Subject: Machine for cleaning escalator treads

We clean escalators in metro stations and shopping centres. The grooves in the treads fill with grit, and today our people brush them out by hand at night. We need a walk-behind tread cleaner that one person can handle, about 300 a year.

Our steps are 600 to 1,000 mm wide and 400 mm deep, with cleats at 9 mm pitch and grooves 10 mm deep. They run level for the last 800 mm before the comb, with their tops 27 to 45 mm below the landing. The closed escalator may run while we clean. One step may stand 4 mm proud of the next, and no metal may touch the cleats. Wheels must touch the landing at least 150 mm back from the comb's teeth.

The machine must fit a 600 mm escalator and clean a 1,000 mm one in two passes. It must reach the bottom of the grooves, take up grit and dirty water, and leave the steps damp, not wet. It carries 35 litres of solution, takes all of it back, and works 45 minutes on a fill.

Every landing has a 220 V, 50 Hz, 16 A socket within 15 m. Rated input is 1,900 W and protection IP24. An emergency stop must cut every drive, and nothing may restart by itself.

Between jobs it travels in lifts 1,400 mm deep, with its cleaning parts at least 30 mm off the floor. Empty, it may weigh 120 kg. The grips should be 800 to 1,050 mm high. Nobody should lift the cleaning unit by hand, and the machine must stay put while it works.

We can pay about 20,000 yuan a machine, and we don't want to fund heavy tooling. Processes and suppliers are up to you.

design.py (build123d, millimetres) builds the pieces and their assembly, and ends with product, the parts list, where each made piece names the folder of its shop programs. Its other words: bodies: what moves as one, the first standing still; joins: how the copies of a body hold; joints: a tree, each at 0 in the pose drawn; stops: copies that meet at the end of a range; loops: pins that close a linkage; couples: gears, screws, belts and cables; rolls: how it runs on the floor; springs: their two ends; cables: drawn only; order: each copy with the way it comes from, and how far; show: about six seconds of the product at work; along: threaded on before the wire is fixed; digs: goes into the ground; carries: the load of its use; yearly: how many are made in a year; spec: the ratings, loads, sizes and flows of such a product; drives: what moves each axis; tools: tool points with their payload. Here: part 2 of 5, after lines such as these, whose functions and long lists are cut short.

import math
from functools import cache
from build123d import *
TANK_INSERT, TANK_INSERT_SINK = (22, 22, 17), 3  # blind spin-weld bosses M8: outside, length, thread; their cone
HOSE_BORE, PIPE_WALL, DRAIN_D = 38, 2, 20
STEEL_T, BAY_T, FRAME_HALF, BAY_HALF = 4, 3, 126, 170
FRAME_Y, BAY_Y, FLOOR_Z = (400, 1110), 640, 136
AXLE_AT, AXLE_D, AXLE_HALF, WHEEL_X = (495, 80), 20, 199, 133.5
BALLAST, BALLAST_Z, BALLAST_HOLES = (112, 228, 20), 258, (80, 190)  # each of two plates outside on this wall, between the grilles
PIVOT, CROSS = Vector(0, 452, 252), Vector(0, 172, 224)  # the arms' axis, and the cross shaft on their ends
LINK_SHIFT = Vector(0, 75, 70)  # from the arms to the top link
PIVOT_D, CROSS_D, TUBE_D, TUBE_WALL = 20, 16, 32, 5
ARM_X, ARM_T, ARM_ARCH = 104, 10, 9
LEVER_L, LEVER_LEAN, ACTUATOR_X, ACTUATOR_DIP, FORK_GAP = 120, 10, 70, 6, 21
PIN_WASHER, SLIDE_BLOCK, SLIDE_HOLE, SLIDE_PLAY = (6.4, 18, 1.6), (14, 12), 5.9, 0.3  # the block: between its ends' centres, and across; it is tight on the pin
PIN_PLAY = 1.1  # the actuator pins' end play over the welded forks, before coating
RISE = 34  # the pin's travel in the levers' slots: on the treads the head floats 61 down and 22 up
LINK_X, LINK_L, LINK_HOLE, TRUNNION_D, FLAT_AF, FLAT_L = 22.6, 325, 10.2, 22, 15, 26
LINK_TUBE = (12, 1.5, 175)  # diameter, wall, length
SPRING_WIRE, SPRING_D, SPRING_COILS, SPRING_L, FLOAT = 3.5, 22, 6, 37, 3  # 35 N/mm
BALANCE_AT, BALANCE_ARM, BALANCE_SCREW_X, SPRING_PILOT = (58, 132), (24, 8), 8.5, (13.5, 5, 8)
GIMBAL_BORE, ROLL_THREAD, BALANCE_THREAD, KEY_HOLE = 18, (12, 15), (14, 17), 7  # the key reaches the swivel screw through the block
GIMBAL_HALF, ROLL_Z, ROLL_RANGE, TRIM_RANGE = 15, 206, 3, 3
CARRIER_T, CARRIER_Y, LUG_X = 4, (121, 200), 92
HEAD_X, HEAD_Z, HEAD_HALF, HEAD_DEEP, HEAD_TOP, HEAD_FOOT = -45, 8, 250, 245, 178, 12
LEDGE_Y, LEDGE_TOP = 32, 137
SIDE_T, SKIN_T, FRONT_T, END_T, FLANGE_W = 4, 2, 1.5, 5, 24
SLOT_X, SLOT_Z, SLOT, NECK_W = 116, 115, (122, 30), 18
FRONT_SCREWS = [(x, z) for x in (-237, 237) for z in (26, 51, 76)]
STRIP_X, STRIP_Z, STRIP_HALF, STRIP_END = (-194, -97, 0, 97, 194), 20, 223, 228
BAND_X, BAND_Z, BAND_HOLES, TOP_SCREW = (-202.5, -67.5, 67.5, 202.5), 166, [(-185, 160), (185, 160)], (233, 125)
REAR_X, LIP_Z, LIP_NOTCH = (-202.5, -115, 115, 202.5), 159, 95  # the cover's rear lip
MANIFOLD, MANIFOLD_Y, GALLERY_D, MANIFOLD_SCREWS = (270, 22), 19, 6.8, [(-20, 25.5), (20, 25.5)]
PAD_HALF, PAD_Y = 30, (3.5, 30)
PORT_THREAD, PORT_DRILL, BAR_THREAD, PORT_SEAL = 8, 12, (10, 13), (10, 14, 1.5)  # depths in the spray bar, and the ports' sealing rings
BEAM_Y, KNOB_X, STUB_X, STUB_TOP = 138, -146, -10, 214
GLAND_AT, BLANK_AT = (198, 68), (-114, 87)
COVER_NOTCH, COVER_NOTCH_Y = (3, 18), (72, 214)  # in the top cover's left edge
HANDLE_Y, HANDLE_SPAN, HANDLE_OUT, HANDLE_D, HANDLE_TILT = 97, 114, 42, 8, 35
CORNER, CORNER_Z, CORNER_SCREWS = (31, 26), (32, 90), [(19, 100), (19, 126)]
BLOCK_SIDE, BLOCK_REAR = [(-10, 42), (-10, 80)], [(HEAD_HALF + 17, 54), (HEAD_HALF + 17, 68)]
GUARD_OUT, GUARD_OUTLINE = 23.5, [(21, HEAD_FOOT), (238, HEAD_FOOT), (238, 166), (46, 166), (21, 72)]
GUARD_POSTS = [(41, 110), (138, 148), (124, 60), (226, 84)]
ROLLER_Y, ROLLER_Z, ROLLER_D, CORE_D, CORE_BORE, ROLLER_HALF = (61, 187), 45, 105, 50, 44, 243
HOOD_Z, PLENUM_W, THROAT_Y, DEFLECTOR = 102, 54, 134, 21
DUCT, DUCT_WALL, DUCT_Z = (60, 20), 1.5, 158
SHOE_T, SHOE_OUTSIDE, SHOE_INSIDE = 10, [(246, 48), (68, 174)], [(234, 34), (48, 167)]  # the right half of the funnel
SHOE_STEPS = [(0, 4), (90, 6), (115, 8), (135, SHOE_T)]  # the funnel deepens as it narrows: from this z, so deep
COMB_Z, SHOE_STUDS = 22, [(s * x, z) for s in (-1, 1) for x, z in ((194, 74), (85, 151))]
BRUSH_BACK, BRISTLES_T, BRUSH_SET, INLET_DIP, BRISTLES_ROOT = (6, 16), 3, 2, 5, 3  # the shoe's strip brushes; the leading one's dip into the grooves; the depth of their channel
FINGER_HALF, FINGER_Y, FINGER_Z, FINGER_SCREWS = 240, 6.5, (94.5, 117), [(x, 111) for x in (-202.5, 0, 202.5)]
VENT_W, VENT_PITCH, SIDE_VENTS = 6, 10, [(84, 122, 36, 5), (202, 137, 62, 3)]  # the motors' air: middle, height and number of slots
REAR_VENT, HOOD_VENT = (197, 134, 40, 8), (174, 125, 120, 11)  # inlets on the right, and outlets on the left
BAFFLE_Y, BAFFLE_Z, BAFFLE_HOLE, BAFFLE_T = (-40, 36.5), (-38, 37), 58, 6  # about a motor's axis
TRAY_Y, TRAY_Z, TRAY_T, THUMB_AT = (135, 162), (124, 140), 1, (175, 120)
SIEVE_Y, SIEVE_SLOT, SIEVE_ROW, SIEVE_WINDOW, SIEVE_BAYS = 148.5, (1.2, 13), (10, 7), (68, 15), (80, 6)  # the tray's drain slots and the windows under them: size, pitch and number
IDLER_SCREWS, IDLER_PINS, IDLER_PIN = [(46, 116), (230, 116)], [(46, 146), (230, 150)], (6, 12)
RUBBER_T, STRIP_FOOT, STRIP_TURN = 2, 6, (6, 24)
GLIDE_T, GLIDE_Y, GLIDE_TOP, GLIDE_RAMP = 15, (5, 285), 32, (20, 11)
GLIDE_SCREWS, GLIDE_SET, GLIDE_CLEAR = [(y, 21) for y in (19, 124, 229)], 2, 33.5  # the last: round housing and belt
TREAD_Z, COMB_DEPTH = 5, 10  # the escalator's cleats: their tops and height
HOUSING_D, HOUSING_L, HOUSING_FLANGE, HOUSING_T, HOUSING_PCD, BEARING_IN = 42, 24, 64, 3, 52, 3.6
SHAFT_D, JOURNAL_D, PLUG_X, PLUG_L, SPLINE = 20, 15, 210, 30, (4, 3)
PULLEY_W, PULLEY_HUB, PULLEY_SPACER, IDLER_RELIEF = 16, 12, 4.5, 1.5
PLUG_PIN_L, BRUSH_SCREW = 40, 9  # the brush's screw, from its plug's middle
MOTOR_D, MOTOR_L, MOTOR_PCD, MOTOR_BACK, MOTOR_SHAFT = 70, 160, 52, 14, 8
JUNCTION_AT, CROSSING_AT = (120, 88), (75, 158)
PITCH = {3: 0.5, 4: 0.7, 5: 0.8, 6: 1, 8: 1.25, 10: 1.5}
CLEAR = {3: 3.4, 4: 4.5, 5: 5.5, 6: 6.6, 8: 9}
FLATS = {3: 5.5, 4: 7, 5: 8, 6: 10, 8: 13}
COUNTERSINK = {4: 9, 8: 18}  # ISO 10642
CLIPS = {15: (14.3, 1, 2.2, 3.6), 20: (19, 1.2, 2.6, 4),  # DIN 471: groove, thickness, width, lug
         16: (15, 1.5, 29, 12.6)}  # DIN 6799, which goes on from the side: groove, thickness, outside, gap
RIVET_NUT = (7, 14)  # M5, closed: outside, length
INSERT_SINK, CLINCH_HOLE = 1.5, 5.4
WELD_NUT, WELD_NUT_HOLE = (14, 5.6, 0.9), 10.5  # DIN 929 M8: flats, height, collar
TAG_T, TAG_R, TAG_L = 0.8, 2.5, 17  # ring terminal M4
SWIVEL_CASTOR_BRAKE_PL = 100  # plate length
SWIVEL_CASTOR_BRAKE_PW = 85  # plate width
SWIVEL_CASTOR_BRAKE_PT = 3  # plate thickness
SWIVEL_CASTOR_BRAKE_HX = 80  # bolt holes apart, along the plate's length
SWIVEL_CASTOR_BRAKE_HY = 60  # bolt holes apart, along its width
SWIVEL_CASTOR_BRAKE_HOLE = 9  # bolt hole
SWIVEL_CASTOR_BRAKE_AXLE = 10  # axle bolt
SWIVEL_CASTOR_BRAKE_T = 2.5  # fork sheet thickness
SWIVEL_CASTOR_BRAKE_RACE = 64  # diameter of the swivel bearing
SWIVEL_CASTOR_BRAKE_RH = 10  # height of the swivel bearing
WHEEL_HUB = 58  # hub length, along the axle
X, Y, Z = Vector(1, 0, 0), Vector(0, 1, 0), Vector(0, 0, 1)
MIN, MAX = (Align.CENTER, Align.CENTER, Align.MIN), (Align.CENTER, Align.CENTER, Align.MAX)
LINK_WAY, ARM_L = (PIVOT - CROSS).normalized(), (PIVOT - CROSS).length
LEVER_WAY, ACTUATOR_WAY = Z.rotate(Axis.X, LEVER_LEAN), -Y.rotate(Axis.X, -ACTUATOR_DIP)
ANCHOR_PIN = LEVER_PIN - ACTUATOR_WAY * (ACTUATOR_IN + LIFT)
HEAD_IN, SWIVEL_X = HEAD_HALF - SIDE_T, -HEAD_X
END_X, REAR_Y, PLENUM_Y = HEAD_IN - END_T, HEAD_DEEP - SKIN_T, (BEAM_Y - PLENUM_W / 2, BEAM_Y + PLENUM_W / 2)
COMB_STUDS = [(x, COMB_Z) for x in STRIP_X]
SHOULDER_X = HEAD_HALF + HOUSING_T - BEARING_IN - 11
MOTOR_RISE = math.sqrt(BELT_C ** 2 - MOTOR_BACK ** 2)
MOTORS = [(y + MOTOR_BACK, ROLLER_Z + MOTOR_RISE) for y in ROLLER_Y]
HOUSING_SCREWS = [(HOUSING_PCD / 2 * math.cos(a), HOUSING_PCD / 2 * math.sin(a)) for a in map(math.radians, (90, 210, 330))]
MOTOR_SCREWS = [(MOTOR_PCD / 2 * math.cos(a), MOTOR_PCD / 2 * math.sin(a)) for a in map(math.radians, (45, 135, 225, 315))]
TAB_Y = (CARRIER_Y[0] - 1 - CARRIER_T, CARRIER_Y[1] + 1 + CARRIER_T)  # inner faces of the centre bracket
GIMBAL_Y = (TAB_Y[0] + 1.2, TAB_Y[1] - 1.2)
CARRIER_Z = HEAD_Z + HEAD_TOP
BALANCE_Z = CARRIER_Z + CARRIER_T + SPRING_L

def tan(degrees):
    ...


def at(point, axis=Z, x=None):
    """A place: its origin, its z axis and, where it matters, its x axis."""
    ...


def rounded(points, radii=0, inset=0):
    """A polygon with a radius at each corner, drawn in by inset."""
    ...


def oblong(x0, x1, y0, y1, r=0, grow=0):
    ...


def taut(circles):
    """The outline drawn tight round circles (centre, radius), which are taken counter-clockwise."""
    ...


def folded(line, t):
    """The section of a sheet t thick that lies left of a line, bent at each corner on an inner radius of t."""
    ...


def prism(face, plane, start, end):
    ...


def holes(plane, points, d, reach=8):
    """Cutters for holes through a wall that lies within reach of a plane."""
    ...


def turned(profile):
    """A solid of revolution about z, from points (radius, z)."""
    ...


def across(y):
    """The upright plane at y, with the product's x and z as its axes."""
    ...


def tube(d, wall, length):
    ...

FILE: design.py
def make_ballast_plate():
    """Two of them hold the castors down when someone pushes on the grips."""
    with BuildPart() as plate:
        with BuildSketch():
            RectangleRounded(*BALLAST[:2], 6)
            with GridLocations(*BALLAST_HOLES, 2, 2):
                Circle(CLEAR[8] / 2, mode=Mode.SUBTRACT)
        extrude(amount=BALLAST[2])
    return plate.part


def make_actuator_lug():
    reach = BAY_Y - ANCHOR_PIN.Y
    with BuildPart() as lug:
        with BuildSketch():
            add(rounded([(-11, -10), (reach, -30), (reach, 12), (-11, 12)], [8, 0, 0, 8]))
            Circle(3.1, mode=Mode.SUBTRACT)
        extrude(amount=STEEL_T)
    return lug.part


def grooved(d, z):
    """Points of a shaft's profile for a circlip groove that begins at z."""
    root, t = CLIPS[d][:2]
    return [(root / 2, z), (root / 2, z + t + 0.1)]


def both_ends(half):
    """A whole profile from its half above z = 0."""
    return [(r, -z) for r, z in half[::-1]] + half


def clipped_end(d, r, clip, end):
    groove = grooved(d, clip)
    return [(r, clip), *groove, (r, groove[1][1]), (r, end - 0.8), (r - 0.8, end), (0, end)]


WHEEL_CLIP_X = WHEEL_X + WHEEL_HUB + 3.3
TRUNNION_CLIP_X = FRAME_HALF + STEEL_T + 1.7
GIMBAL_CLIP_X = GIMBAL_HALF + 1.2
AXLE_PROFILE = both_ends([(AXLE_D / 2, WHEEL_X - 1.1), (AXLE_D / 2 - 0.06, WHEEL_X - 1), *clipped_end(AXLE_D, AXLE_D / 2 - 0.06, WHEEL_CLIP_X, AXLE_HALF)])
PIVOT_PROFILE = both_ends([(PIVOT_D / 2, FRAME_HALF - 0.8), (PIVOT_D / 2 - 0.8, FRAME_HALF), (0, FRAME_HALF)])
TRUNNION_NECK = FRAME_HALF - 12
TRUNNION_PROFILE = both_ends([(TRUNNION_D / 2, TRUNNION_NECK - 1), (PIVOT_D / 2, TRUNNION_NECK), *clipped_end(PIVOT_D, PIVOT_D / 2, TRUNNION_CLIP_X, TRUNNION_CLIP_X + 4)])
CROSS_PROFILE = both_ends(clipped_end(CROSS_D, CROSS_D / 2, GIMBAL_CLIP_X, ARM_X))
TUBE_HALF, CROSS_THREAD, CROSS_DRILL = FRAME_HALF - 2, 18, 24
BUSH_SEAT_PROFILE = [(12, 0), (11.5, -0.5), (11.5, -18), (11.35, -18), (11.35, -18.5), (11, -18.7)]  # for a bush 20 x 23; drilled and reamed after welding


def shaft(profile):
    with BuildPart() as piece:
        with BuildSketch(Plane.XZ):
            add(rounded(profile))
        revolve(axis=Axis.Z)
    return piece.part


def blind_thread(d, thread, drill, pitch=None):
    """A tapped hole down from z = 0, with the drill's point under it."""
    core = round(d - (pitch or PITCH[d]) + 0.01, 1) / 2
    return turned([(0, 0), (d / 2, 0), (d / 2, -thread), (core, -thread), (core, -drill), (0, -drill - core / tan(59))])


def make_axle():
    return shaft(AXLE_PROFILE)


# Lift

def tapped_shaft(profile):
    end = profile[-1][1]
    with BuildPart() as piece:
        add(shaft(profile))
        with Locations(at(Z * end), at(-Z * end, -Z)):
            add(blind_thread(8, CROSS_THREAD, CROSS_DRILL), mode=Mode.SUBTRACT)
    return piece.part


def make_pivot_shaft():
    return tapped_shaft(PIVOT_PROFILE)


def make_cross_shaft():
    return tapped_shaft(CROSS_PROFILE)


def make_trunnion():
    """The top link's sleeve slides through it along x, between two flats."""
    with BuildPart() as piece:
        add(shaft(TRUNNION_PROFILE))
        with Locations((0, 0, LINK_X)):
            with GridLocations(FLAT_AF + 10, 0, 2, 1):
                Box(10, 30, FLAT_L, mode=Mode.SUBTRACT)
            Cylinder(LINK_HOLE / 2, 30, rotation=(0, 90, 0), mode=Mode.SUBTRACT)
    return piece.part


def make_torque_tube():
    with BuildPart() as piece:
        Cylinder(TUBE_D / 2, 2 * TUBE_HALF)
        Cylinder(TUBE_D / 2 - TUBE_WALL, 2 * TUBE_HALF, mode=Mode.SUBTRACT)
        with Locations(at(Z * TUBE_HALF), at(-Z * TUBE_HALF, -Z)):
            add(turned([(0, 0), *BUSH_SEAT_PROFILE, (0, BUSH_SEAT_PROFILE[-1][1])]), mode=Mode.SUBTRACT)
    return piece.part


def make_lift_arm():
    """From the cross shaft at the origin to the pivot; it is arched to clear the raised head."""
    hub, eye = TUBE_D / 2 + 8, 15
    with BuildPart() as arm:
        with BuildSketch():
            with BuildLine():
                ThreePointArc((0, eye), (ARM_L / 2, (eye + hub) / 2 + ARM_ARCH), (ARM_L, hub))
                ThreePointArc((ARM_L, hub), (ARM_L + hub, 0), (ARM_L, -hub))
                ThreePointArc((ARM_L, -hub), (ARM_L / 2, 2 * ARM_ARCH - (eye + hub) / 2), (0, -eye))
                ThreePointArc((0, -eye), (-eye, 0), (0, eye))
            make_face()
            Circle(4.1, mode=Mode.SUBTRACT)
            with Locations((ARM_L, 0)):
                Circle(TUBE_D / 2 + 0.1, mode=Mode.SUBTRACT)
        extrude(amount=ARM_T)
    return arm.part


def make_lift_lever():
    """The actuator pulls on the slot's rear end. It runs free once the head stands on the treads, so only the head's weight presses there."""
    pin, way = X * LEVER_L, Vector(ACTUATOR_WAY.dot(LEVER_WAY), ACTUATOR_WAY.dot(X.cross(LEVER_WAY)))
    length, wide = RISE + SLIDE_BLOCK[0], SLIDE_BLOCK[1]
    with BuildPart() as lever:
        with BuildSketch():
            add(taut([(Vector(), TUBE_D / 2 + 8), (pin, wide), (pin + way * length, wide)]))
            Circle(TUBE_D / 2 + 0.1, mode=Mode.SUBTRACT)
            with Locations(pin + way * length / 2):
                SlotOverall(length + wide, wide + SLIDE_PLAY, rotation=way.get_angle(X), mode=Mode.SUBTRACT)
        extrude(amount=STEEL_T)
    return lever.part


def make_slide_block():
    """Carries the actuator's pin in a lever's slot."""
    with BuildPart() as block:
        with BuildSketch():
            with Locations((SLIDE_BLOCK[0] / 2, 0)):
                SlotCenterToCenter(*SLIDE_BLOCK)
            Circle(SLIDE_HOLE / 2, mode=Mode.SUBTRACT)
        extrude(amount=STEEL_T)
    return block.part


def make_link_tube():
    """Clamped over the top link's rod, it keeps it from buckling."""
    return tube(*LINK_TUBE)


def make_link_spring():
    return tube(SPRING_D, SPRING_WIRE, SPRING_L)


def make_balance_spring():
    """One on the top link holds the head's nose up, and one under the balance arm its heavier left end."""
    return tube(SPRING_D, SPRING_WIRE, SPRING_L)


PILOT_PROFILE = [(0, 0.2 - CARRIER_T), (SPRING_PILOT[2] / 2 - 0.5, 0.2 - CARRIER_T), (SPRING_PILOT[2] / 2, 0.7 - CARRIER_T), (SPRING_PILOT[2] / 2, 0),
                 (SPRING_PILOT[0] / 2, 0), (SPRING_PILOT[0] / 2, SPRING_PILOT[1] - 1), (SPRING_PILOT[0] / 2 - 1, SPRING_PILOT[1]), (0, SPRING_PILOT[1])]


def make_spring_pilot():
    """Plug-welded from behind."""
    return shaft(PILOT_PROFILE)


def make_balance_arm():
    """Lies across the gimbal block, from which it reaches out over the spring."""
    wide, t = BALANCE_ARM
    with BuildPart() as arm:
        with BuildSketch():
            add(rounded([(-GIMBAL_HALF, -wide / 2), (BALANCE_AT[0] + 12, -wide / 2), (BALANCE_AT[0] + 12, wide / 2), (-GIMBAL_HALF, wide / 2)], [3, 10, 10, 3]))
            with GridLocations(2 * BALANCE_SCREW_X, 0, 2, 1):
                Circle(CLEAR[6] / 2, mode=Mode.SUBTRACT)
            with Locations((BALANCE_AT[0], 0)):
                Circle(SPRING_PILOT[2] / 2 + 0.1, mode=Mode.SUBTRACT)
            with Locations((0, BEAM_Y - BALANCE_AT[1] + wide / 2)):
                SlotCenterToCenter(wide, KEY_HOLE, rotation=90, mode=Mode.SUBTRACT)
        extrude(amount=t)
    return arm.part


SEAT_T, SEAT_NOSE, SEAT_R = 4, FLOAT - SPRING_L, SPRING_PILOT[0] / 2
SPRING_SEAT_PROFILE = [(4, SEAT_NOSE), (SEAT_R - 0.5, SEAT_NOSE), (SEAT_R, SEAT_NOSE + 0.5), (SEAT_R, 0), (12, 0), (12, SEAT_T - 0.5), (11.5, SEAT_T), (4, SEAT_T)]


def make_spring_seat():
    """Tapped M8. It sets the spring and levels the head, and its nose ends the float."""
    return shaft(SPRING_SEAT_PROFILE)


def gimbal_outline():
    """About the cross shaft, with the product's y and z as x and y."""
    front, rear, foot = GIMBAL_Y[0] - CROSS.Y, GIMBAL_Y[1] - CROSS.Y, ROLL_Z - 8 - CROSS.Z
    y, z = LINK_SHIFT.Y, LINK_SHIFT.Z
    return rounded([(front, foot), (rear, foot), (rear, 8), (y + 17, z - 1), (y - 1, z + 17), (-13, 15), (-24, BALANCE_Z - CROSS.Z), (front, BALANCE_Z - CROSS.Z)], [1, 1, 10, 11, 11, 15, 8, 1])


BALANCE_HOLES = [(BALANCE_AT[1] - CROSS.Y, BALANCE_Z - CROSS.Z, s * BALANCE_SCREW_X) for s in (-1, 1)]
KEY_HOLE_AT, KEY_HOLE_L = (BEAM_Y - CROSS.Y, BALANCE_Z - CROSS.Z, 0), BALANCE_Z - ROLL_Z + 13


def make_gimbal_block():
    with BuildPart() as block:
        with BuildSketch():
            add(gimbal_outline())
            Circle(GIMBAL_BORE / 2, mode=Mode.SUBTRACT)  # seat of two bushes 16 x 18
            with Locations((LINK_SHIFT.Y, LINK_SHIFT.Z)):
                Circle(4, mode=Mode.SUBTRACT)  # tapped M8
        extrude(amount=GIMBAL_HALF, both=True)
        with Locations([at((y - CROSS.Y, ROLL_Z - CROSS.Z, 0), way) for y, way in zip(GIMBAL_Y, (-X, X))]):
            add(blind_thread(6, *ROLL_THREAD), mode=Mode.SUBTRACT)
        with Locations([at(p, Y) for p in BALANCE_HOLES]):
            add(blind_thread(6, *BALANCE_THREAD), mode=Mode.SUBTRACT)
        with Locations(at(KEY_HOLE_AT, Y)):
            Cylinder(KEY_HOLE / 2, KEY_HOLE_L, align=MAX, mode=Mode.SUBTRACT)
    return block.part


def make_carrier():
    """About the swivel, on the head's top. The centre bracket is bent up from its edges."""
    front, rear = [y - BEAM_Y for y in CARRIER_Y]
    knob, stub, t = KNOB_X - SWIVEL_X, STUB_X - SWIVEL_X, CARRIER_T
    outline = [(LUG_X + 12, front), (LUG_X + 12, rear), (-LUG_X - 14, rear), (knob + 35, 23), (knob - 19, 23), (knob - 19, -23), (knob + 25, -23), (knob + 45, front)]
    y0, y1, top = TAB_Y[0] - t - BEAM_Y, TAB_Y[1] + t - BEAM_Y, ROLL_Z + 14 - CARRIER_Z
    with BuildPart() as carrier:
        with BuildSketch():
            add(rounded(outline, [6, 6, 10, 30, 12, 12, 20, 20]))
            with Locations((stub, -15)):
                SlotCenterToCenter(30 + 7, HOSE_BORE + 4, rotation=90, mode=Mode.SUBTRACT)
            SlotArc(Edge.make_circle(-knob, start_angle=180 - TRIM_RANGE, end_angle=180 + TRIM_RANGE), 8.2, mode=Mode.SUBTRACT)
        extrude(amount=t)
        extrude(Plane.YZ * folded([(y0, top), (y0, 0), (y1, 0), (y1, top)], t), GIMBAL_HALF, both=True)
        fillet(carrier.edges().filter_by(Axis.Y).group_by(Axis.Z)[-1], 5)
        add(holes(Plane.XY, [(0, 0)], 20.2) + holes(Plane.XY, [(BALANCE_AT[0], BALANCE_AT[1] - BEAM_Y)], SPRING_PILOT[2] + 0.2), mode=Mode.SUBTRACT)
        add(holes(across(0), [(0, ROLL_Z - CARRIER_Z)], 10, reach=100), mode=Mode.SUBTRACT)  # seats of bushes 8 x 10
    return carrier.part


def make_carrier_lug():
    """About the cross shaft, whose travel in the slot limits the roll."""
    foot = CARRIER_Z + CARRIER_T - CROSS.Z
    with BuildPart() as lug:
        with BuildSketch():
            add(rounded([(-22, foot), (22, foot), (16, 21), (-16, 21)], [0, 0, 14, 14]))
            SlotCenterToCenter(2 * (LUG_X + CARRIER_T) * tan(ROLL_RANGE) - 0.4, CROSS_D + 0.5, rotation=90, mode=Mode.SUBTRACT)
        extrude(amount=CARRIER_T)
    return lug.part


BUSH_HIGH, SINK_D = CARRIER_T + 3.1, COUNTERSINK[8]
SWIVEL_BUSH_PROFILE = [(4.25, 0), (9.5, 0), (10, 0.5), (10, CARRIER_T + 0.1), (14, CARRIER_T + 0.1), (14, BUSH_HIGH), (SINK_D / 2, BUSH_HIGH), (4.25, BUSH_HIGH - SINK_D / 2 + 4.25)]


def make_swivel_bush():
    return shaft(SWIVEL_BUSH_PROFILE)


# Head

FLANGE_TOP, BEND_Y = LEDGE_TOP - 2 * FRONT_T, FRONT_T + 2 * SIDE_T + 1


def side_plate(s, nose):
    """The blank that both sides of the head share; s is 1 on the right and -1 on the left, and nose ends its outline."""
    outline = [(HEAD_DEEP, HEAD_FOOT), (HEAD_DEEP, HEAD_TOP), (LEDGE_Y - 8, HEAD_TOP), (BEND_Y, FLANGE_TOP + 6), *nose]
    face = Plane.YZ.offset(s * HEAD_HALF)
    with BuildPart() as plate:
        add(prism(rounded(outline, [3, 4, 6, 0] + [0] * len(nose)), Plane.YZ, s * HEAD_IN, s * HEAD_HALF))
        add(holes(face, [(y, ROLLER_Z) for y in ROLLER_Y], HOUSING_D + 0.2, 5), mode=Mode.SUBTRACT)
        add(holes(face, [(y + a, ROLLER_Z + b) for y in ROLLER_Y for a, b in HOUSING_SCREWS], 4, 5) + holes(face, GLIDE_SCREWS, 5, 5), mode=Mode.SUBTRACT)  # tapped
    return plate.part


def vent(u, v, high, count):
    """A row of upright slots, too narrow for a finger."""
    return [oblong(x - VENT_W / 2, x + VENT_W / 2, v - high / 2, v + high / 2, 2) for x in (u + (k - (count - 1) / 2) * VENT_PITCH for k in range(count))]


def make_drive_plate():
    face, lean = Plane.YZ.offset(-HEAD_HALF), math.degrees(math.atan2(MOTOR_RISE, MOTOR_BACK))
    with BuildPart() as plate:
        add(side_plate(-1, [(BEND_Y, HEAD_FOOT)]))
        add(prism(folded([(-HEAD_HALF, BEND_Y), (-HEAD_HALF, FRONT_T), (FLANGE_W - HEAD_HALF, FRONT_T)], SIDE_T), Plane.XY, HEAD_FOOT, FLANGE_TOP))
        add(holes(across(0), [p for p in FRONT_SCREWS if p[0] < 0], 4, 6), mode=Mode.SUBTRACT)  # tapped
        with BuildSketch(face):
            with Locations(MOTORS):  # slots, to tension the belts
                SlotCenterToCenter(4, 25.4, rotation=lean)
                with Locations(MOTOR_SCREWS):
                    SlotCenterToCenter(4, CLEAR[5], rotation=lean)
            with Locations(GUARD_POSTS):
                Circle(2)  # tapped
        extrude(amount=SIDE_T, mode=Mode.SUBTRACT)
    return plate.part


def tray_window(sill):
    return oblong(TRAY_Y[0] - 1, TRAY_Y[1] + 1, sill, TRAY_Z[1] + 2, 1)


def make_idler_plate():
    """Located by two dowels and held by thumb screws. It comes off with its bearings, and the brushes then slide off their plugs."""
    face = Plane.YZ.offset(HEAD_IN)
    with BuildPart() as plate:
        add(side_plate(1, [(FRONT_T, FLANGE_TOP), (FRONT_T, HEAD_FOOT)]))
        with BuildSketch(face):
            add(tray_window(HOOD_Z - 1))
            add([slot for row in SIDE_VENTS for slot in vent(*row)])
        extrude(amount=SIDE_T, mode=Mode.SUBTRACT)
        add(holes(face, [THUMB_AT, *IDLER_SCREWS], CLEAR[5], 5) + holes(face, IDLER_PINS, IDLER_PIN[0] + 0.1, 5), mode=Mode.SUBTRACT)
        add(holes(face, CORNER_SCREWS, 4, 5), mode=Mode.SUBTRACT)  # tapped
    return plate.part


def make_end_plate():
    """Drawn with the product's y and z as x and y."""
    nose, front, rear = FRONT_T + SIDE_T, LEDGE_Y + SKIN_T, REAR_Y - SKIN_T
    foot, step, top = HOOD_Z - SKIN_T, LEDGE_TOP - 6, HEAD_TOP - SKIN_T
    with BuildPart() as plate:
        with BuildSketch():
            add(rounded([(nose, foot), (rear, foot), (rear, top), (front, top), (front, step), (nose, step)], [0, 0, 3, 3, 0, 0]))
            add(tray_window(foot - 5), mode=Mode.SUBTRACT)
            for y, z, high, count in SIDE_VENTS:
                with Locations((y, z)):
                    RectangleRounded((count - 1) * VENT_PITCH + VENT_W, high, 2, mode=Mode.SUBTRACT)
            with Locations(THUMB_AT, *IDLER_SCREWS):
                Circle(2.5, mode=Mode.SUBTRACT)  # tapped
            with Locations(IDLER_PINS):
                Circle(IDLER_PIN[0] / 2, mode=Mode.SUBTRACT)  # reamed
            with Locations(CORNER_SCREWS):
                SlotCenterToCenter(10, CLEAR[6], rotation=90, mode=Mode.SUBTRACT)  # room for the corner brush's screws
        extrude(amount=END_T)
    return plate.part


def make_front_post():
    """It takes the front panel's screws on the right, so that the idler plate is free of them."""
    with BuildPart() as post:
        with BuildSketch():
            add(oblong(HEAD_HALF - FLANGE_W, HEAD_IN, HEAD_FOOT, FLANGE_TOP, 2))
            with Locations([p for p in FRONT_SCREWS if p[0] > 0]):
                Circle(2, mode=Mode.SUBTRACT)  # tapped
        extrude(amount=SIDE_T)
    return post.part


def make_front_hood():
    """The rollers throw grit up the throat behind it, and its deflector turns that into the tray."""
    leg, floor, throat = LEDGE_Y + SKIN_T, HOOD_Z - SKIN_T, PLENUM_Y[0] + 2 * SKIN_T
    line = [(leg, BAND_Z + 7), (leg, floor), (throat, floor), (throat, TRAY_Z[0]), (throat + DEFLECTOR, TRAY_Z[0] + DEFLECTOR)]
    with BuildPart() as hood:
        add(prism(folded(line, SKIN_T), Plane.YZ, -HEAD_IN, END_X))
        with BuildSketch(across(leg)):
            with Locations([(s * HOOD_VENT[0], HOOD_VENT[1]) for s in (-1, 1)]):
                SlotOverall(*HOOD_VENT[2:])
            with Locations(*[(x, BAND_Z) for x in BAND_X], *FINGER_SCREWS):
                Circle(CLINCH_HOLE / 2)
        extrude(amount=-SKIN_T, mode=Mode.SUBTRACT)
        add(holes(Plane.XY.offset(HOOD_Z), [JUNCTION_AT], CLINCH_HOLE), mode=Mode.SUBTRACT)
    return hood.part


def make_rear_hood():
    """It carries the tray, whose water runs through it to the rear roller and on to the shoe."""
    with BuildPart() as hood:
        with BuildSketch():
            add(oblong(-HEAD_IN, END_X, THROAT_Y, REAR_Y - SKIN_T))
            with Locations((0, SIEVE_Y)):
                with GridLocations(SIEVE_BAYS[0], 0, SIEVE_BAYS[1], 1):
                    RectangleRounded(*SIEVE_WINDOW, 2, mode=Mode.SUBTRACT)
        extrude(amount=SKIN_T)
    return hood.part


def make_rear_wall():
    """Drawn with the product's x and z as x and y. It is the front of the suction shoe."""
    shoulder = HEAD_TOP - 2 * SKIN_T
    right = [(HEAD_IN, HEAD_FOOT), (HEAD_IN, shoulder), (LIP_NOTCH - 0.5, shoulder), (LIP_NOTCH - 0.5, HEAD_TOP)]
    with BuildPart() as wall:
        with BuildSketch():
            add(rounded(right + [(-x, z) for x, z in right[::-1]]))
            add([slot for s in (-1, 1) for slot in vent(s * REAR_VENT[0], *REAR_VENT[1:])], mode=Mode.SUBTRACT)
            with Locations((STUB_X, DUCT_Z)):
                RectangleRounded(*[size - 2 * DUCT_WALL for size in DUCT], 1, mode=Mode.SUBTRACT)
            with Locations(COMB_STUDS + SHOE_STUDS):
                Circle(2, mode=Mode.SUBTRACT)  # clinch studs
            with Locations([(x, BAND_Z) for x in REAR_X]):
                Circle(CLINCH_HOLE / 2, mode=Mode.SUBTRACT)
        extrude(amount=SKIN_T)
    return wall.part


def funnel(half, foot=HEAD_FOOT):
    right = [(half[0][0], foot), *half]
    return rounded(right + [(-x, z) for x, z in right[::-1]], [0, 6, 6, 6, 6, 0])


def shoe_pocket(z):
    """The funnel above z."""
    (x0, z0), (x1, z1) = SHOE_INSIDE
    x = x0 + (x1 - x0) * (z - z0) / (z1 - z0)
    return rounded([(x, z), (x1, z1), (-x1, z1), (-x, z)], 6) if z else funnel(SHOE_INSIDE, z)


def shoe_outline():
    """The leading brush lies in its notch."""
    half, top = SHOE_INSIDE[0][0], COMB_Z + BRUSH_BACK[1] / 2 + BRUSH_SET + 3
    return (funnel(SHOE_OUTSIDE) - oblong(-half, half, 0, top, 6)).face()


def make_shoe_frame():
    """Lies on the rear wall."""
    with BuildPart() as frame:
        with BuildSketch():
            add(shoe_outline())
            with Locations(SHOE_STUDS):
                Circle(CLEAR[4] / 2, mode=Mode.SUBTRACT)
        extrude(amount=SHOE_T)
        for z, deep in SHOE_STEPS:
            extrude(Plane.XY.offset(SHOE_T) * shoe_pocket(z), -deep, mode=Mode.SUBTRACT)
    return frame.part


def make_shoe_plate():
    with BuildPart() as plate:
        with BuildSketch():
            add(funnel(SHOE_OUTSIDE))
            with Locations(COMB_STUDS + SHOE_STUDS):
                Circle(CLEAR[4] / 2, mode=Mode.SUBTRACT)
        extrude(amount=FRONT_T)
    return plate.part


DUCT_L = REAR_Y - SKIN_T - PLENUM_Y[0] - SKIN_T
DUCT_PORT, STUB_WALL, STUB_L = REAR_Y - SKIN_T - BEAM_Y, 1.5, STUB_TOP - DUCT_Z - DUCT[1] / 2

def make_duct():
    """From the rear wall, at z = 0, to the hose stub; the plenum's front leg shuts its far end."""
    with BuildPart() as duct:
        with BuildSketch():
            RectangleRounded(*DUCT, 2 * DUCT_WALL)
            RectangleRounded(*[size - 2 * DUCT_WALL for size in DUCT], DUCT_WALL, mode=Mode.SUBTRACT)
        extrude(amount=DUCT_L)
        add(holes(across(DUCT[1] / 2), [(0, DUCT_PORT)], HOSE_BORE - 2 * STUB_WALL), mode=Mode.SUBTRACT)
    return duct.part


def top_holes(z, d):
    return holes(Plane.XY.offset(z), [(SWIVEL_X, BEAM_Y), (KNOB_X, BEAM_Y)], d)


def make_plenum():
    """The chamber of the tray, and the beam that the head hangs by."""
    (y0, y1), top = PLENUM_Y, HEAD_TOP - SKIN_T
    face = Plane.XY.offset(top)
    with BuildPart() as plenum:
        add(prism(folded([(y1, top), (y0, top), (y0, HOOD_Z + SKIN_T)], SKIN_T), Plane.YZ, -HEAD_IN, END_X))
        add(top_holes(top, WELD_NUT_HOLE) + holes(face, [(STUB_X, BEAM_Y)], HOSE_BORE + 0.1) + holes(face, [TOP_SCREW], CLINCH_HOLE), mode=Mode.SUBTRACT)
        add(holes(across(BEAM_Y), [CROSSING_AT], 12, PLENUM_W), mode=Mode.SUBTRACT)
    return plenum.part


def make_plenum_wall():
    with BuildPart() as wall:
        with BuildSketch():
            add(oblong(-HEAD_IN, END_X, HOOD_Z, HEAD_TOP - 2 * SKIN_T))
            with Locations((STUB_X, DUCT_Z)):
                RectangleRounded(*[size + 0.2 for size in DUCT], 2 * DUCT_WALL, mode=Mode.SUBTRACT)
            with Locations(CROSSING_AT):
                Circle(6, mode=Mode.SUBTRACT)
        extrude(amount=SKIN_T)
    return wall.part


def make_motor_baffle():
    """Stuck to a motor's cowl, it shuts the channel round it: the fan draws fresh air from the right, and drives it along the motor and out on the left."""
    with BuildPart() as baffle:
        with BuildSketch():
            add(oblong(*BAFFLE_Y, *BAFFLE_Z, 3))
            Circle(BAFFLE_HOLE / 2, mode=Mode.SUBTRACT)
        extrude(amount=BAFFLE_T)
    return baffle.part


def make_hose_stub():
    return tube(HOSE_BORE, STUB_WALL, STUB_L)


def make_top_cover():
    top = Plane.XY.offset(HEAD_TOP)
    with BuildPart() as cover:
        extrude(Plane.YZ * folded([(HEAD_DEEP, LIP_Z), (HEAD_DEEP, HEAD_TOP), (LEDGE_Y, HEAD_TOP), (LEDGE_Y, LEDGE_TOP - 4)], SKIN_T), HEAD_IN - 0.3, both=True)
        add(prism(oblong(-LIP_NOTCH, LIP_NOTCH, REAR_Y - SKIN_T - 0.5, HEAD_DEEP), Plane.XY, LIP_Z, HEAD_TOP), mode=Mode.SUBTRACT)  # for the shoe
        with Locations([(-HEAD_IN, y, HEAD_TOP) for y in COVER_NOTCH_Y]):
            Box(2 * COVER_NOTCH[0], COVER_NOTCH[1], 2 * SKIN_T, mode=Mode.SUBTRACT)
        add(top_holes(HEAD_TOP, CLEAR[8]) + holes(top, [(STUB_X, BEAM_Y)], HOSE_BORE + 5) + holes(top, [GLAND_AT], 16.2) + holes(top, [BLANK_AT], 12) + holes(top, [TOP_SCREW], CLEAR[4]), mode=Mode.SUBTRACT)
        add(holes(across(LEDGE_Y), [(x, BAND_Z) for x in BAND_X], CLEAR[4]) + holes(across(HEAD_DEEP), [(x, BAND_Z) for x in REAR_X], CLEAR[4]), mode=Mode.SUBTRACT)
        add(holes(across(LEDGE_Y), BAND_HOLES, 3), mode=Mode.SUBTRACT)
    return cover.part


def make_finger_guard():
    """It shuts the way from the front slots down to the roller."""
    leg, (floor, top) = LEDGE_Y + SKIN_T, FINGER_Z
    with BuildPart() as guard:
        extrude(Plane.YZ * folded([(FINGER_Y, floor), (leg, floor), (leg, top)], FRONT_T), FINGER_HALF, both=True)
        add(holes(across(leg), FINGER_SCREWS, CLEAR[4]), mode=Mode.SUBTRACT)
    return guard.part


def make_front_panel():
    with BuildPart() as panel:
        extrude(Plane.YZ * folded([(LEDGE_Y - 0.3, LEDGE_TOP), (0, LEDGE_TOP), (0, HEAD_FOOT)], FRONT_T), HEAD_IN - 0.5, both=True)
        add(prism(oblong(-HEAD_HALF, HEAD_HALF, HEAD_FOOT, LEDGE_TOP - 2 * FRONT_T - 1), across(0), -FRONT_T, 0))
        with BuildSketch(across(0)):
            with Locations((-SLOT_X, SLOT_Z), (SLOT_X, SLOT_Z)):
                SlotOverall(*SLOT)
            with Locations(*FRONT_SCREWS, *[(x, STRIP_Z) for x in STRIP_X]):
                Circle(CLEAR[4] / 2)
        extrude(amount=-FRONT_T, mode=Mode.SUBTRACT)
        with BuildSketch(Plane.XY.offset(SLOT_Z)):
            with Locations((-SLOT_X, 0), (SLOT_X, 0)):
                SlotCenterToCenter(2 * MANIFOLD_Y, NECK_W, rotation=90)  # necks for the nozzles
        extrude(amount=30, mode=Mode.SUBTRACT)
        add(holes(Plane.XY.offset(LEDGE_TOP), MANIFOLD_SCREWS, CLEAR[4]), mode=Mode.SUBTRACT)
    return panel.part


def make_belt_cover():
    """A tray, open toward the drive plate and over the glide bar; it stands on z = 0, with the product's y and z as x and y."""
    bend = 2 * FRONT_T
    floor, flange = rounded(GUARD_OUTLINE, 0, bend), folded([(-1, 0), (bend, 0), (bend, GUARD_OUT)], FRONT_T)
    flanged = floor.split(across(GLIDE_TOP + GLIDE_SET), Keep.BOTTOM).face()
    with BuildPart() as cover:
        extrude(floor, FRONT_T, dir=Z)
        for edge in flanged.edges().sort_by(Axis.Y)[1:]:
            out = (edge % 0).cross(Z)
            out = out if out.dot(edge.center() - floor.center()) > 0 else -out
            add(prism(flange, Plane(edge.center(), out, out.cross(Z)), 1 - edge.length / 2, edge.length / 2 - 1))
        add(holes(Plane.XY, GUARD_POSTS, CLEAR[4], 2), mode=Mode.SUBTRACT)
    return cover.part


def strip(outline, t, z):
    with BuildPart() as piece:
        with BuildSketch():
            add(outline)
            with Locations([(x, z) for x in STRIP_X]):
                Circle(CLEAR[4] / 2, mode=Mode.SUBTRACT)
        extrude(amount=t)
    return piece.part


def make_blue_strip():
    """It clears the cleats and leaves the grooves open; its left end turns up beside the drive plate."""
    low, top, side, (out, high) = HEAD_FOOT - 0.5, STRIP_Z + 8, -HEAD_HALF - 0.5, STRIP_TURN
    return strip(rounded([(side - out, STRIP_FOOT), (STRIP_END, STRIP_FOOT), (STRIP_END, low), (STRIP_HALF, low), (STRIP_HALF, top), (-STRIP_HALF, top), (-STRIP_HALF, low),
                          (side, low), (side, high), (side - out, high)]), RUBBER_T, STRIP_Z)


def make_clamp_strip():
    return strip(oblong(-STRIP_HALF, STRIP_HALF, -7.5, 7.5, 2), SKIN_T, 0)


def make_glide_bar():
    """A runner on each side carries the head on the cleats, and its ramps take a proud step; its slots set the bristles' depth as they wear."""
    (y0, y1), (ramp, rise) = GLIDE_Y, GLIDE_RAMP
    with BuildPart() as bar:
        with BuildSketch():
            add(rounded([(y0, GLIDE_TOP), (y0, TREAD_Z + rise), (y0 + ramp, TREAD_Z), (y1 - ramp, TREAD_Z), (y1, TREAD_Z + rise), (y1, GLIDE_TOP)], [3, 3, 20, 20, 3, 3]))
            with Locations([(y, ROLLER_Z) for y in ROLLER_Y]):
                Circle(GLIDE_CLEAR + GLIDE_SET, mode=Mode.SUBTRACT)
            with Locations(GLIDE_SCREWS):
                SlotCenterToCenter(2 * GLIDE_SET, CLEAR[5], rotation=90, mode=Mode.SUBTRACT)
        extrude(amount=GLIDE_T)
    return bar.part


def make_bar_pad():
    with BuildPart() as pad:
        with BuildSketch():
            add(oblong(-PAD_HALF, PAD_HALF, *PAD_Y, 2))
            with Locations(MANIFOLD_SCREWS):
                Circle(CLEAR[4] / 2, mode=Mode.SUBTRACT)
        extrude(amount=FRONT_T)
    return pad.part


BAR_PORTS = [*[at(X * s * SLOT_X, -Z) for s in (-1, 1)], at(Z * MANIFOLD[1]), *[at((s * MANIFOLD[0] / 2, 0, MANIFOLD[1] / 2), X * s) for s in (-1, 1)]]  # nozzles, inlet, ends


def make_spray_bar():
    """Along x, standing on z = 0; the three ports and both ends are M10 x 1."""
    length, size = MANIFOLD
    with BuildPart() as bar:
        with BuildSketch(Plane.YZ):
            with Locations((0, size / 2)):
                RectangleRounded(size, size, 1)
                Circle(GALLERY_D / 2, mode=Mode.SUBTRACT)
        extrude(amount=length / 2, both=True)
        with Locations(BAR_PORTS):
            add(blind_thread(10, PORT_THREAD, PORT_DRILL, 1), mode=Mode.SUBTRACT)
        with Locations([at((x, y - MANIFOLD_Y, 0), -Z) for x, y in MANIFOLD_SCREWS]):
            add(blind_thread(4, *BAR_THREAD), mode=Mode.SUBTRACT)
    return bar.part


TRAY_X = 4 - HEAD_IN


def make_debris_tray():
    """Its slotted floor keeps grit and litter, and lets the water go."""
    (y0, y1), (front, rear) = TRAY_Y, TRAY_Z
    with BuildPart() as tray:
        add(prism(folded([(y0, front), (y0, HOOD_Z), (y1, HOOD_Z), (y1, rear)], TRAY_T), Plane.YZ, TRAY_X, HEAD_HALF))
        with BuildSketch(Plane.XY.offset(HOOD_Z)):
            with Locations((0, SIEVE_Y)):
                with GridLocations(SIEVE_BAYS[0], 0, SIEVE_BAYS[1], 1):
                    with GridLocations(SIEVE_ROW[0], 0, SIEVE_ROW[1], 1):
                        Rectangle(*SIEVE_SLOT)
        extrude(amount=TRAY_T, mode=Mode.SUBTRACT)
    return tray.part


def make_tray_end():
    (y0, y1), (front, rear) = TRAY_Y, TRAY_Z
    with BuildPart() as end:
        extrude(rounded([(y0, front), (y0, HOOD_Z), (y1, HOOD_Z), (y1, rear)], [0, 2 * TRAY_T, 2 * TRAY_T, 0]), TRAY_T)
    return end.part


HANDLE_WAY = X.rotate(Axis.Y, -HANDLE_TILT)
FACE_KNEE = Vector(HEAD_HALF + SKIN_T, 0, HEAD_TOP + 3)
HANDLE_FOOT = FACE_KNEE + Y * HANDLE_Y + HANDLE_WAY.cross(Y) * 11


def make_tray_face():
    tip, half = FACE_KNEE + HANDLE_WAY.cross(Y) * 20, HANDLE_SPAN / 2 + 10
    y0, y1 = HANDLE_Y - half, HANDLE_Y + half
    outline = [(y0, HEAD_TOP - 4), (y0, HEAD_TOP - 14), (TRAY_Y[0] - 12, HEAD_TOP - 40), (TRAY_Y[0] - 12, HOOD_Z - 8), (THUMB_AT[0] + 12, HOOD_Z - 8), (THUMB_AT[0] + 12, THUMB_AT[1] + 20), (y1, HEAD_TOP - 14), (y1, HEAD_TOP - 4)]
    with BuildPart() as face:
        add(prism(rounded(outline, [0, 4, 10, 5, 5, 10, 6, 0]), Plane.YZ, HEAD_HALF, FACE_KNEE.X))
        add(prism(folded([(FACE_KNEE.X, HEAD_TOP - 4), (FACE_KNEE.X, FACE_KNEE.Z), (tip.X, tip.Z)], SKIN_T), across(0), -y0, -y1))
        add(holes(Plane.YZ.offset(HEAD_HALF), [THUMB_AT], CLEAR[5]), mode=Mode.SUBTRACT)
    return face.part


HANDLE_BEND = 2 * HANDLE_D


def make_tray_handle():
    half = HANDLE_SPAN / 2
    with BuildPart() as handle:
        with BuildLine():
            FilletPolyline((-half, 0, 0), (-half, 0, HANDLE_OUT - HANDLE_D / 2), (half, 0, HANDLE_OUT - HANDLE_D / 2), (half, 0, 0), radius=HANDLE_BEND)
        with BuildSketch():
            with Locations((-half, 0)):
                Circle(HANDLE_D / 2)
        sweep()
    return handle.part


def make_corner_holder():
    (wide, deep), x0 = CORNER, HEAD_HALF
    with BuildPart() as holder:
        add(prism(folded([(x0, 0), (x0, -deep), (x0 + wide, -deep), (x0 + wide, 0)], SKIN_T), Plane.XY, *CORNER_Z))
        add(holes(Plane.YZ.offset(x0 + wide), BLOCK_SIDE, CLEAR[4], 4), mode=Mode.SUBTRACT)
    return holder.part


def make_corner_bracket():
    x0, x1, low, high = HEAD_HALF, HEAD_HALF + CORNER[0] + 3, CORNER_SCREWS[0][1] - 10, CORNER_SCREWS[1][1] + 24
    tongue = [(x0 + 6, low), (x0 + 6, BLOCK_REAR[0][1] - 9), (x1 - 6, BLOCK_REAR[0][1] - 9), (x1, low)]
    with BuildPart() as bracket:
        add(prism(folded([(x0, CORNER_SCREWS[0][0] + 10), (x0, 0), (x1, 0)], SKIN_T), Plane.XY, low, high))
        add(prism(rounded(tongue, [0, 4, 4, 0]), across(0), -SKIN_T, 0))
        chamfer(bracket.edges().filter_by(Axis.Y).group_by(Axis.X)[-1].sort_by(Axis.Z)[-1], 14)
        add(holes(Plane.YZ.offset(x0), CORNER_SCREWS, CLEAR[4], 4) + holes(across(0), BLOCK_REAR, CLEAR[4], 4), mode=Mode.SUBTRACT)
    return bracket.part


HOUSING_OUTSIDE = [(HOUSING_FLANGE / 2, 0), (HOUSING_FLANGE / 2, -HOUSING_T), (HOUSING_D / 2, -HOUSING_T), (HOUSING_D / 2, 0.5 - HOUSING_L), (HOUSING_D / 2 - 0.5, -HOUSING_L)]
HOUSING_BORE = [(15.5, -HOUSING_L), (15, 0.5 - HOUSING_L), (15, -BEARING_IN - 11), (17.5, -BEARING_IN - 11), (17.5, -BEARING_IN), (18.5, -BEARING_IN), (18.5, 1.6 - BEARING_IN), (17.5, 1.6 - BEARING_IN), (17.5, -0.5), (18, 0)]


def make_bearing_housing():
    """For a bearing 6202 (seat K7), its circlip DIN 472 and a lip seal 20 x 30."""
    with BuildPart() as housing:
        add(shaft(HOUSING_OUTSIDE + HOUSING_BORE))
        with Locations(HOUSING_SCREWS):
            CounterSinkHole(CLEAR[4] / 2, COUNTERSINK[4] / 2, counter_sink_angle=90)  # the pulley runs close over the heads
    return housing.part


PULLEY_X, JOURNAL_R, KEYWAY = SHOULDER_X + 11 + PULLEY_SPACER, JOURNAL_D / 2, (10, 5, 3)  # DIN 6885: length, width, depth
PULLEY_CLIP_X, IDLER_X = PULLEY_X + PULLEY_HUB, SHOULDER_X - IDLER_RELIEF
BELT_X, KEY_X = -PULLEY_X - PULLEY_W / 2, -PULLEY_X - PULLEY_HUB / 2
IDLER_R = JOURNAL_R - 0.01  # the drive journal is k5; the idler's floats in its bearing, with its shoulder clear of the ring
ROLLER_SHAFT_PROFILE = [*[(r, -z) for r, z in clipped_end(JOURNAL_D, JOURNAL_R, PULLEY_CLIP_X, PULLEY_CLIP_X + 2.6)[::-1]],
                        (JOURNAL_R, -SHOULDER_X), (SHAFT_D / 2 - 0.6, -SHOULDER_X), (SHAFT_D / 2, 1.5 - SHOULDER_X), (SHAFT_D / 2, IDLER_X - 3), (SHAFT_D / 2 - 1, IDLER_X),
                        (IDLER_R, IDLER_X), (IDLER_R, HEAD_HALF - 0.5), (IDLER_R - 1, HEAD_HALF + 2), (0, HEAD_HALF + 2)]


def make_roller_shaft():
    with BuildPart() as piece:
        add(shaft(ROLLER_SHAFT_PROFILE))
        with BuildSketch(Plane((JOURNAL_R - KEYWAY[2], 0, KEY_X), Z, X)):
            SlotOverall(*KEYWAY[:2])
        extrude(amount=5, mode=Mode.SUBTRACT)
        add(holes(Plane.YZ, [(0, -PLUG_X), (0, PLUG_X)], 4, SHAFT_D), mode=Mode.SUBTRACT)
    return piece.part


PLUG_SLOT = (SPLINE[0] + 0.2, SPLINE[1] + 0.3)
PLUG_PROFILE = both_ends([(CORE_BORE / 2 - 0.1, PLUG_L / 2 - 2), (CORE_BORE / 2 - 2, PLUG_L / 2), (SHAFT_D / 2 + 0.55, PLUG_L / 2), (SHAFT_D / 2 + 0.05, PLUG_L / 2 - 0.5)])


def make_drive_plug():
    with BuildPart() as plug:
        add(shaft(PLUG_PROFILE))
        with GridLocations(0, CORE_BORE, 1, 2):
            Box(PLUG_SLOT[0], 2 * PLUG_SLOT[1], PLUG_L, mode=Mode.SUBTRACT)  # for the core's splines
        Cylinder(2, CORE_BORE + 2, rotation=(0, 90, 0), mode=Mode.SUBTRACT)
        with Locations(at(Z * BRUSH_SCREW, X)):
            Cylinder(2, CORE_BORE, align=MIN, mode=Mode.SUBTRACT)  # tapped M4
    return plug.part


# Standard parts

def hexagon(flats, z0, z1):
    return prism(Face(Wire.make_polygon([Vector(flats / math.sqrt(3), 0).rotate(Axis.Z, 60 * k) for k in range(6)])), Plane.XY, z0, z1)


def shank(d, length):
    return [(0, -length), (d * 0.39, -length), (d / 2, d * 0.11 - length), (d / 2, 0)]


def ring(bore, d, t):
    return tube(d, (d - bore) / 2, t)


def socket_screw(profile, key, top, depth):
    with BuildPart() as screw:
        add(turned(profile))
        add(hexagon(key, top - depth, top), mode=Mode.SUBTRACT)
    return screw.part


@cache
def button_screw(d, length):
    r, k = 0.95 * d, 0.55 * d
    return socket_screw([*shank(d, length), (r, 0), (r, 0.2 * k), (0.8 * r, 0.65 * k), (0.45 * r, k), (0, k)], 0.6 * d, k, 0.6 * k)


@cache
def cap_screw(d, length):
    r = FLATS[d] / 2 + 0.25 * (d == 5)
    return socket_screw([*shank(d, length), (r, 0), (r, 0.9 * d), (r - 0.1 * d, d), (0, d)], 0.78 * d, d, d / 2)


@cache
def sunk_screw(d, length):
    r = 1.12 * d
    return socket_screw([*shank(d, length)[:-1], (d / 2, d / 2 - r), (r, 0), (0, 0)], 0.625 * d, 0, 0.44 * d)


def make_roll_screw():
    """Shoulder 8 x 6, thread M6 x 10."""
    return socket_screw([*shank(6, 16)[:-1], (3, -6), (3.99, -6), (3.99, 0), (6.5, 0), (6.5, 5.5), (0, 5.5)], 4, 5.5, 3)


def set_screw(d, length):
    return socket_screw([*shank(d, length), (0, 0)], d / 2, 0, length / 2.5)


def make_board_screw():
    head, high = 5.6, 2.4
    with BuildPart() as screw:
        add(turned([*shank(3, 6), (head / 2, 0), (head / 2, high / 2), (head / 3, high), (0, high)]))
        with Locations((0, 0, high)):
            Box(0.55 * head, 0.8, high, mode=Mode.SUBTRACT)
            Box(0.8, 0.55 * head, high, mode=Mode.SUBTRACT)
    return screw.part


def hex_bolt(d, length):
    with BuildPart() as bolt:
        add(hexagon(FLATS[d], 0, 0.66 * d))
        add(turned([*shank(d, length), (0, 0)]))
    return bolt.part


def nut(d, high, flats=None):
    with BuildPart() as piece:
        add(hexagon(flats or FLATS[d], 0, high))
        Cylinder(d / 2, 4 * high, mode=Mode.SUBTRACT)
    return piece.part


def lock_nut(d, high, collar):
    """With a nylon ring in its collar."""
    with BuildPart() as piece:
        add(nut(d, high))
        add(turned([(d / 2, high), (0.47 * FLATS[d], high), (0.4 * FLATS[d], high + collar), (d / 2, high + collar)]))
    return piece.part


def make_weld_nut():
    flats, high, collar = WELD_NUT
    with BuildPart() as piece:
        add(nut(8, high, flats))
        with Locations((0, 0, -collar)):
            add(ring(8, WELD_NUT_HOLE - 0.05, collar))
    return piece.part


def rivet_nut(wall):
    """M5, countersunk and closed, as it is set."""
    r, length, grip = RIVET_NUT[0] / 2, RIVET_NUT[1], wall + 0.1
    return turned([(2.5, 0), (r + INSERT_SINK, 0), (r, -INSERT_SINK), (r, -grip), (1.4 * r, -grip), (1.4 * r, -grip - 1.5), (r, -grip - 1.5), (r, -length), (0, -length), (0, 1.5 - length), (2.5, 1.5 - length)])


def make_tank_insert():
    """Its cone is welded flush into the tank's wall, all round."""
    (d, length, deep), cone = TANK_INSERT, TANK_INSERT_SINK
    return turned([(4, 0), (d / 2 + cone, 0), (d / 2, -cone), (d / 2, 2 - length), (d / 2 - 2, -length), (0, -length), (0, -deep), (4, -deep)])


def make_knurled_nut():
    return turned([(2, 0), (4, 0), (4, 5.2), (8, 5.2), (8, 9.2), (2, 9.2)])


def dowel(d, length):
    return turned([(0, 0), (0.4 * d, 0), (d / 2, 0.1 * d), (d / 2, length - 0.1 * d), (0.4 * d, length), (0, length)])


def flanged_bush(bore, d, length, flange, t):
    r = bore / 2 + 0.04
    return turned([(r, t), (flange / 2, t), (flange / 2, 0), (d / 2, 0), (d / 2, t + 0.5 - length), (d / 2 - 0.4, t - length), (r, t - length)])


def circlip(bore, d, t, gap):
    with BuildPart() as clip:
        add(ring(bore, d, t))
        with Locations((0, -d / 2, 0)):
            Box(gap, d, 3 * t, mode=Mode.SUBTRACT)
    return clip.part


@cache
def shaft_clip(d):
    groove, t, wide, lug = CLIPS[d]
    r, gap = groove / 2, 3.4
    with BuildPart() as clip:
        with BuildSketch():
            with Locations((0, 0.2 * wide)):
                Circle(r + 0.8 * wide)
            with Locations((0, -0.6 * r)):
                Rectangle(gap + 2 * lug, r + lug, align=(Align.CENTER, Align.MAX))
            Circle(r + lug, mode=Mode.INTERSECT)
            Circle(r, mode=Mode.SUBTRACT)
            Rectangle(gap, r + 2 * lug, align=(Align.CENTER, Align.MAX), mode=Mode.SUBTRACT)
            with Locations((0, -math.sqrt((r + lug / 2) ** 2 - (gap + lug) ** 2 / 4))):
                with GridLocations(gap + lug, 0, 2, 1):
                    Circle(0.23 * lug, mode=Mode.SUBTRACT)  # for the pliers
        extrude(amount=t)
    return clip.part


def make_gimbal_clip():
    groove, t, outside, gap = CLIPS[CROSS_D]
    with BuildPart() as clip:
        with BuildSketch():
            Circle(outside / 2)
            Circle(groove / 2, mode=Mode.SUBTRACT)
            Polygon((gap / 2, 0), (-gap / 2, 0), (-gap / 2, -5), (-11, -outside / 2), (11, -outside / 2), (gap / 2, -5), align=None, mode=Mode.SUBTRACT)
            for start in (-5, 110):
                SlotArc(Edge.make_circle(groove / 2 + 1, start_angle=start + 10, end_angle=start + 65), 5, mode=Mode.SUBTRACT)  # it bears on three lugs
        extrude(amount=t)
    return clip.part


FORK_W = FORK_GAP + 2 * STEEL_T
PIN_GRIP = FORK_W + 2 * PIN_WASHER[2] + PIN_PLAY


def make_actuator_pin():
    groove = -PIN_GRIP
    return turned([(0, 2), (5, 2), (5, 0), (3, 0), (3, groove), (2.5, groove), (2.5, groove - 0.75), (3, groove - 0.75), (3, groove - 2.2), (2.5, groove - 2.7), (0, groove - 2.7)])


def make_drive_key():
    with BuildPart() as key:
        with BuildSketch():
            SlotOverall(*KEYWAY[:2])
        extrude(amount=5)
    return key.part


def make_guard_post():
    with BuildPart() as post:
        add(hexagon(7, 0, GUARD_OUT - FRONT_T))
        add(turned([*shank(4, 6), (0, 0)]))
        with Locations((0, 0, GUARD_OUT - FRONT_T)):
            Cylinder(2, 10, align=MAX, mode=Mode.SUBTRACT)
    return post.part


def make_thumb_screw():
    return turned([*shank(5, 12), (5, 0), (5, 7.5), (10, 7.5), (10, 11.5), (0, 11.5)])


def make_lip_seal():
    return turned([(15, 0), (15, 7), (13.8, 7), (13.8, 1.5), (11.8, 1.5), (11.8, 6), (10, 5.5), (10, 4.5), (10.7, 1.5), (10.7, 0)])


def make_rod_end():
    with BuildPart() as eye:
        Cylinder(11, 9, rotation=(90, 0, 0))
        add(turned([(0, -8), (4.4, -8), (6.25, -17), (6.25, -31), (0, -31)]))
        add(hexagon(14, -36, -31))
        Sphere(8, mode=Mode.SUBTRACT)
        with Locations((0, 0, -36)):
            Cylinder(4, 16, align=MIN, mode=Mode.SUBTRACT)
    return eye.part


def make_rod_end_ball():
    with BuildPart() as ball:
        Sphere(7.94)
        Box(20, 20, 12, mode=Mode.INTERSECT)
        Cylinder(4.02, 20, mode=Mode.SUBTRACT)
    return ball.part


def gland(bore):
    with BuildPart() as piece:
        add(turned([(0, -8), (8, -8), (8, 7), (9.5, 7), (9.5, 19), (7, 23), (0, 23)]))
        add([hexagon(19, 0, 5), hexagon(19.2, 7.5, 15)])
        Cylinder(bore / 2, 60, mode=Mode.SUBTRACT)
    return piece.part


def wall_gland(leads):
    """M20, with a hole in its seal for each lead."""
    with BuildPart() as piece:
        add(turned([(0, -9), (10, -9), (10, 7), (11.5, 7), (11.5, 20), (9, 24), (0, 24)]))
        add([hexagon(24, 0, 5), hexagon(24, 7.5, 16)])
        add([hole for d, *p in leads.values() for hole in holes(Plane.XY, [p], d + 0.2, 30)], mode=Mode.SUBTRACT)
    return piece.part


def make_earth_tag():
    """A crimped ring terminal, with its lead along x."""
    with BuildPart() as tag:
        with BuildSketch():
            Circle(4.25)
            Rectangle(9, 4, align=(Align.MIN, Align.CENTER))
            Circle(2.15, mode=Mode.SUBTRACT)
        extrude(amount=TAG_T)
        with Locations(at((7, 0, TAG_R - 0.5), X)):
            Cylinder(TAG_R, TAG_L - 7, align=MIN)
    return tag.part


def make_fan_screw():
    with BuildPart() as screw:
        add(turned([(0, -13), (0.55, -13), (2.75, -8.6), (2.75, 0), (5.2, 0), (5.2, 2.6), (3.5, 4.5), (0, 4.5)]))
        with Locations((0, 0, 4.5)):
            Box(6, 1.2, 5, mode=Mode.SUBTRACT)
            Box(1.2, 6, 5, mode=Mode.SUBTRACT)
    return screw.part


def grommet(bore, hole, t):
    r, lip = hole / 2, hole / 2 + 2
    return turned([(bore / 2, -t - 2), (lip, -t - 2), (lip, -t), (r, -t), (r, 0), (lip, 0), (lip, 2), (bore / 2, 2)])


def stud(length):
    return turned([(0, 0), (2, 0), (2, length - 0.5), (1.55, length), (0, length)])


def make_clinch_nut():
    return turned([(2, -0.9), (CLINCH_HOLE / 2, -0.9), (CLINCH_HOLE / 2, 0), (3.95, 0), (3.95, 2), (2, 2)])


# Bought units

def make_swivel_castor_brake_plate():
    with BuildPart() as plate:
        with Locations((0, 0, -SWIVEL_CASTOR_BRAKE_PT / 2)):
            Box(SWIVEL_CASTOR_BRAKE_PL, SWIVEL_CASTOR_BRAKE_PW, SWIVEL_CASTOR_BRAKE_PT)
        fillet(plate.edges().filter_by(Axis.Z), 2.5 * SWIVEL_CASTOR_BRAKE_PT)
        with GridLocations(SWIVEL_CASTOR_BRAKE_HX, SWIVEL_CASTOR_BRAKE_HY, 2, 2):
            Hole(SWIVEL_CASTOR_BRAKE_HOLE / 2)
        with Locations((0, 0, -SWIVEL_CASTOR_BRAKE_PT)):  # upper ball race
            Cone(0.36 * SWIVEL_CASTOR_BRAKE_RACE, 0.46 * SWIVEL_CASTOR_BRAKE_RACE, 0.45 * SWIVEL_CASTOR_BRAKE_RH, rotation=(180, 0, 0), align=(Align.CENTER, Align.CENTER, Align.MIN))
        floor = SWIVEL_CASTOR_BRAKE_PT + SWIVEL_CASTOR_BRAKE_RH + SWIVEL_CASTOR_BRAKE_T
        with Locations((0, 0, -floor / 2 - 0.2)):  # king pin, riveted under the fork
            Cylinder(SWIVEL_CASTOR_BRAKE_AXLE / 2 + 1, floor + 0.4 - SWIVEL_CASTOR_BRAKE_PT)
        with Locations((0, 0, -floor - 0.2)):
            Cone(0.8 * SWIVEL_CASTOR_BRAKE_AXLE + 1, 0.6 * SWIVEL_CASTOR_BRAKE_AXLE, 0.3 * SWIVEL_CASTOR_BRAKE_AXLE, rotation=(180, 0, 0), align=(Align.CENTER, Align.CENTER, Align.MIN))
        Cylinder(0.8 * SWIVEL_CASTOR_BRAKE_AXLE, SWIVEL_CASTOR_BRAKE_PT, mode=Mode.SUBTRACT)  # the pin's head lies sunk in the plate
    return plate.part
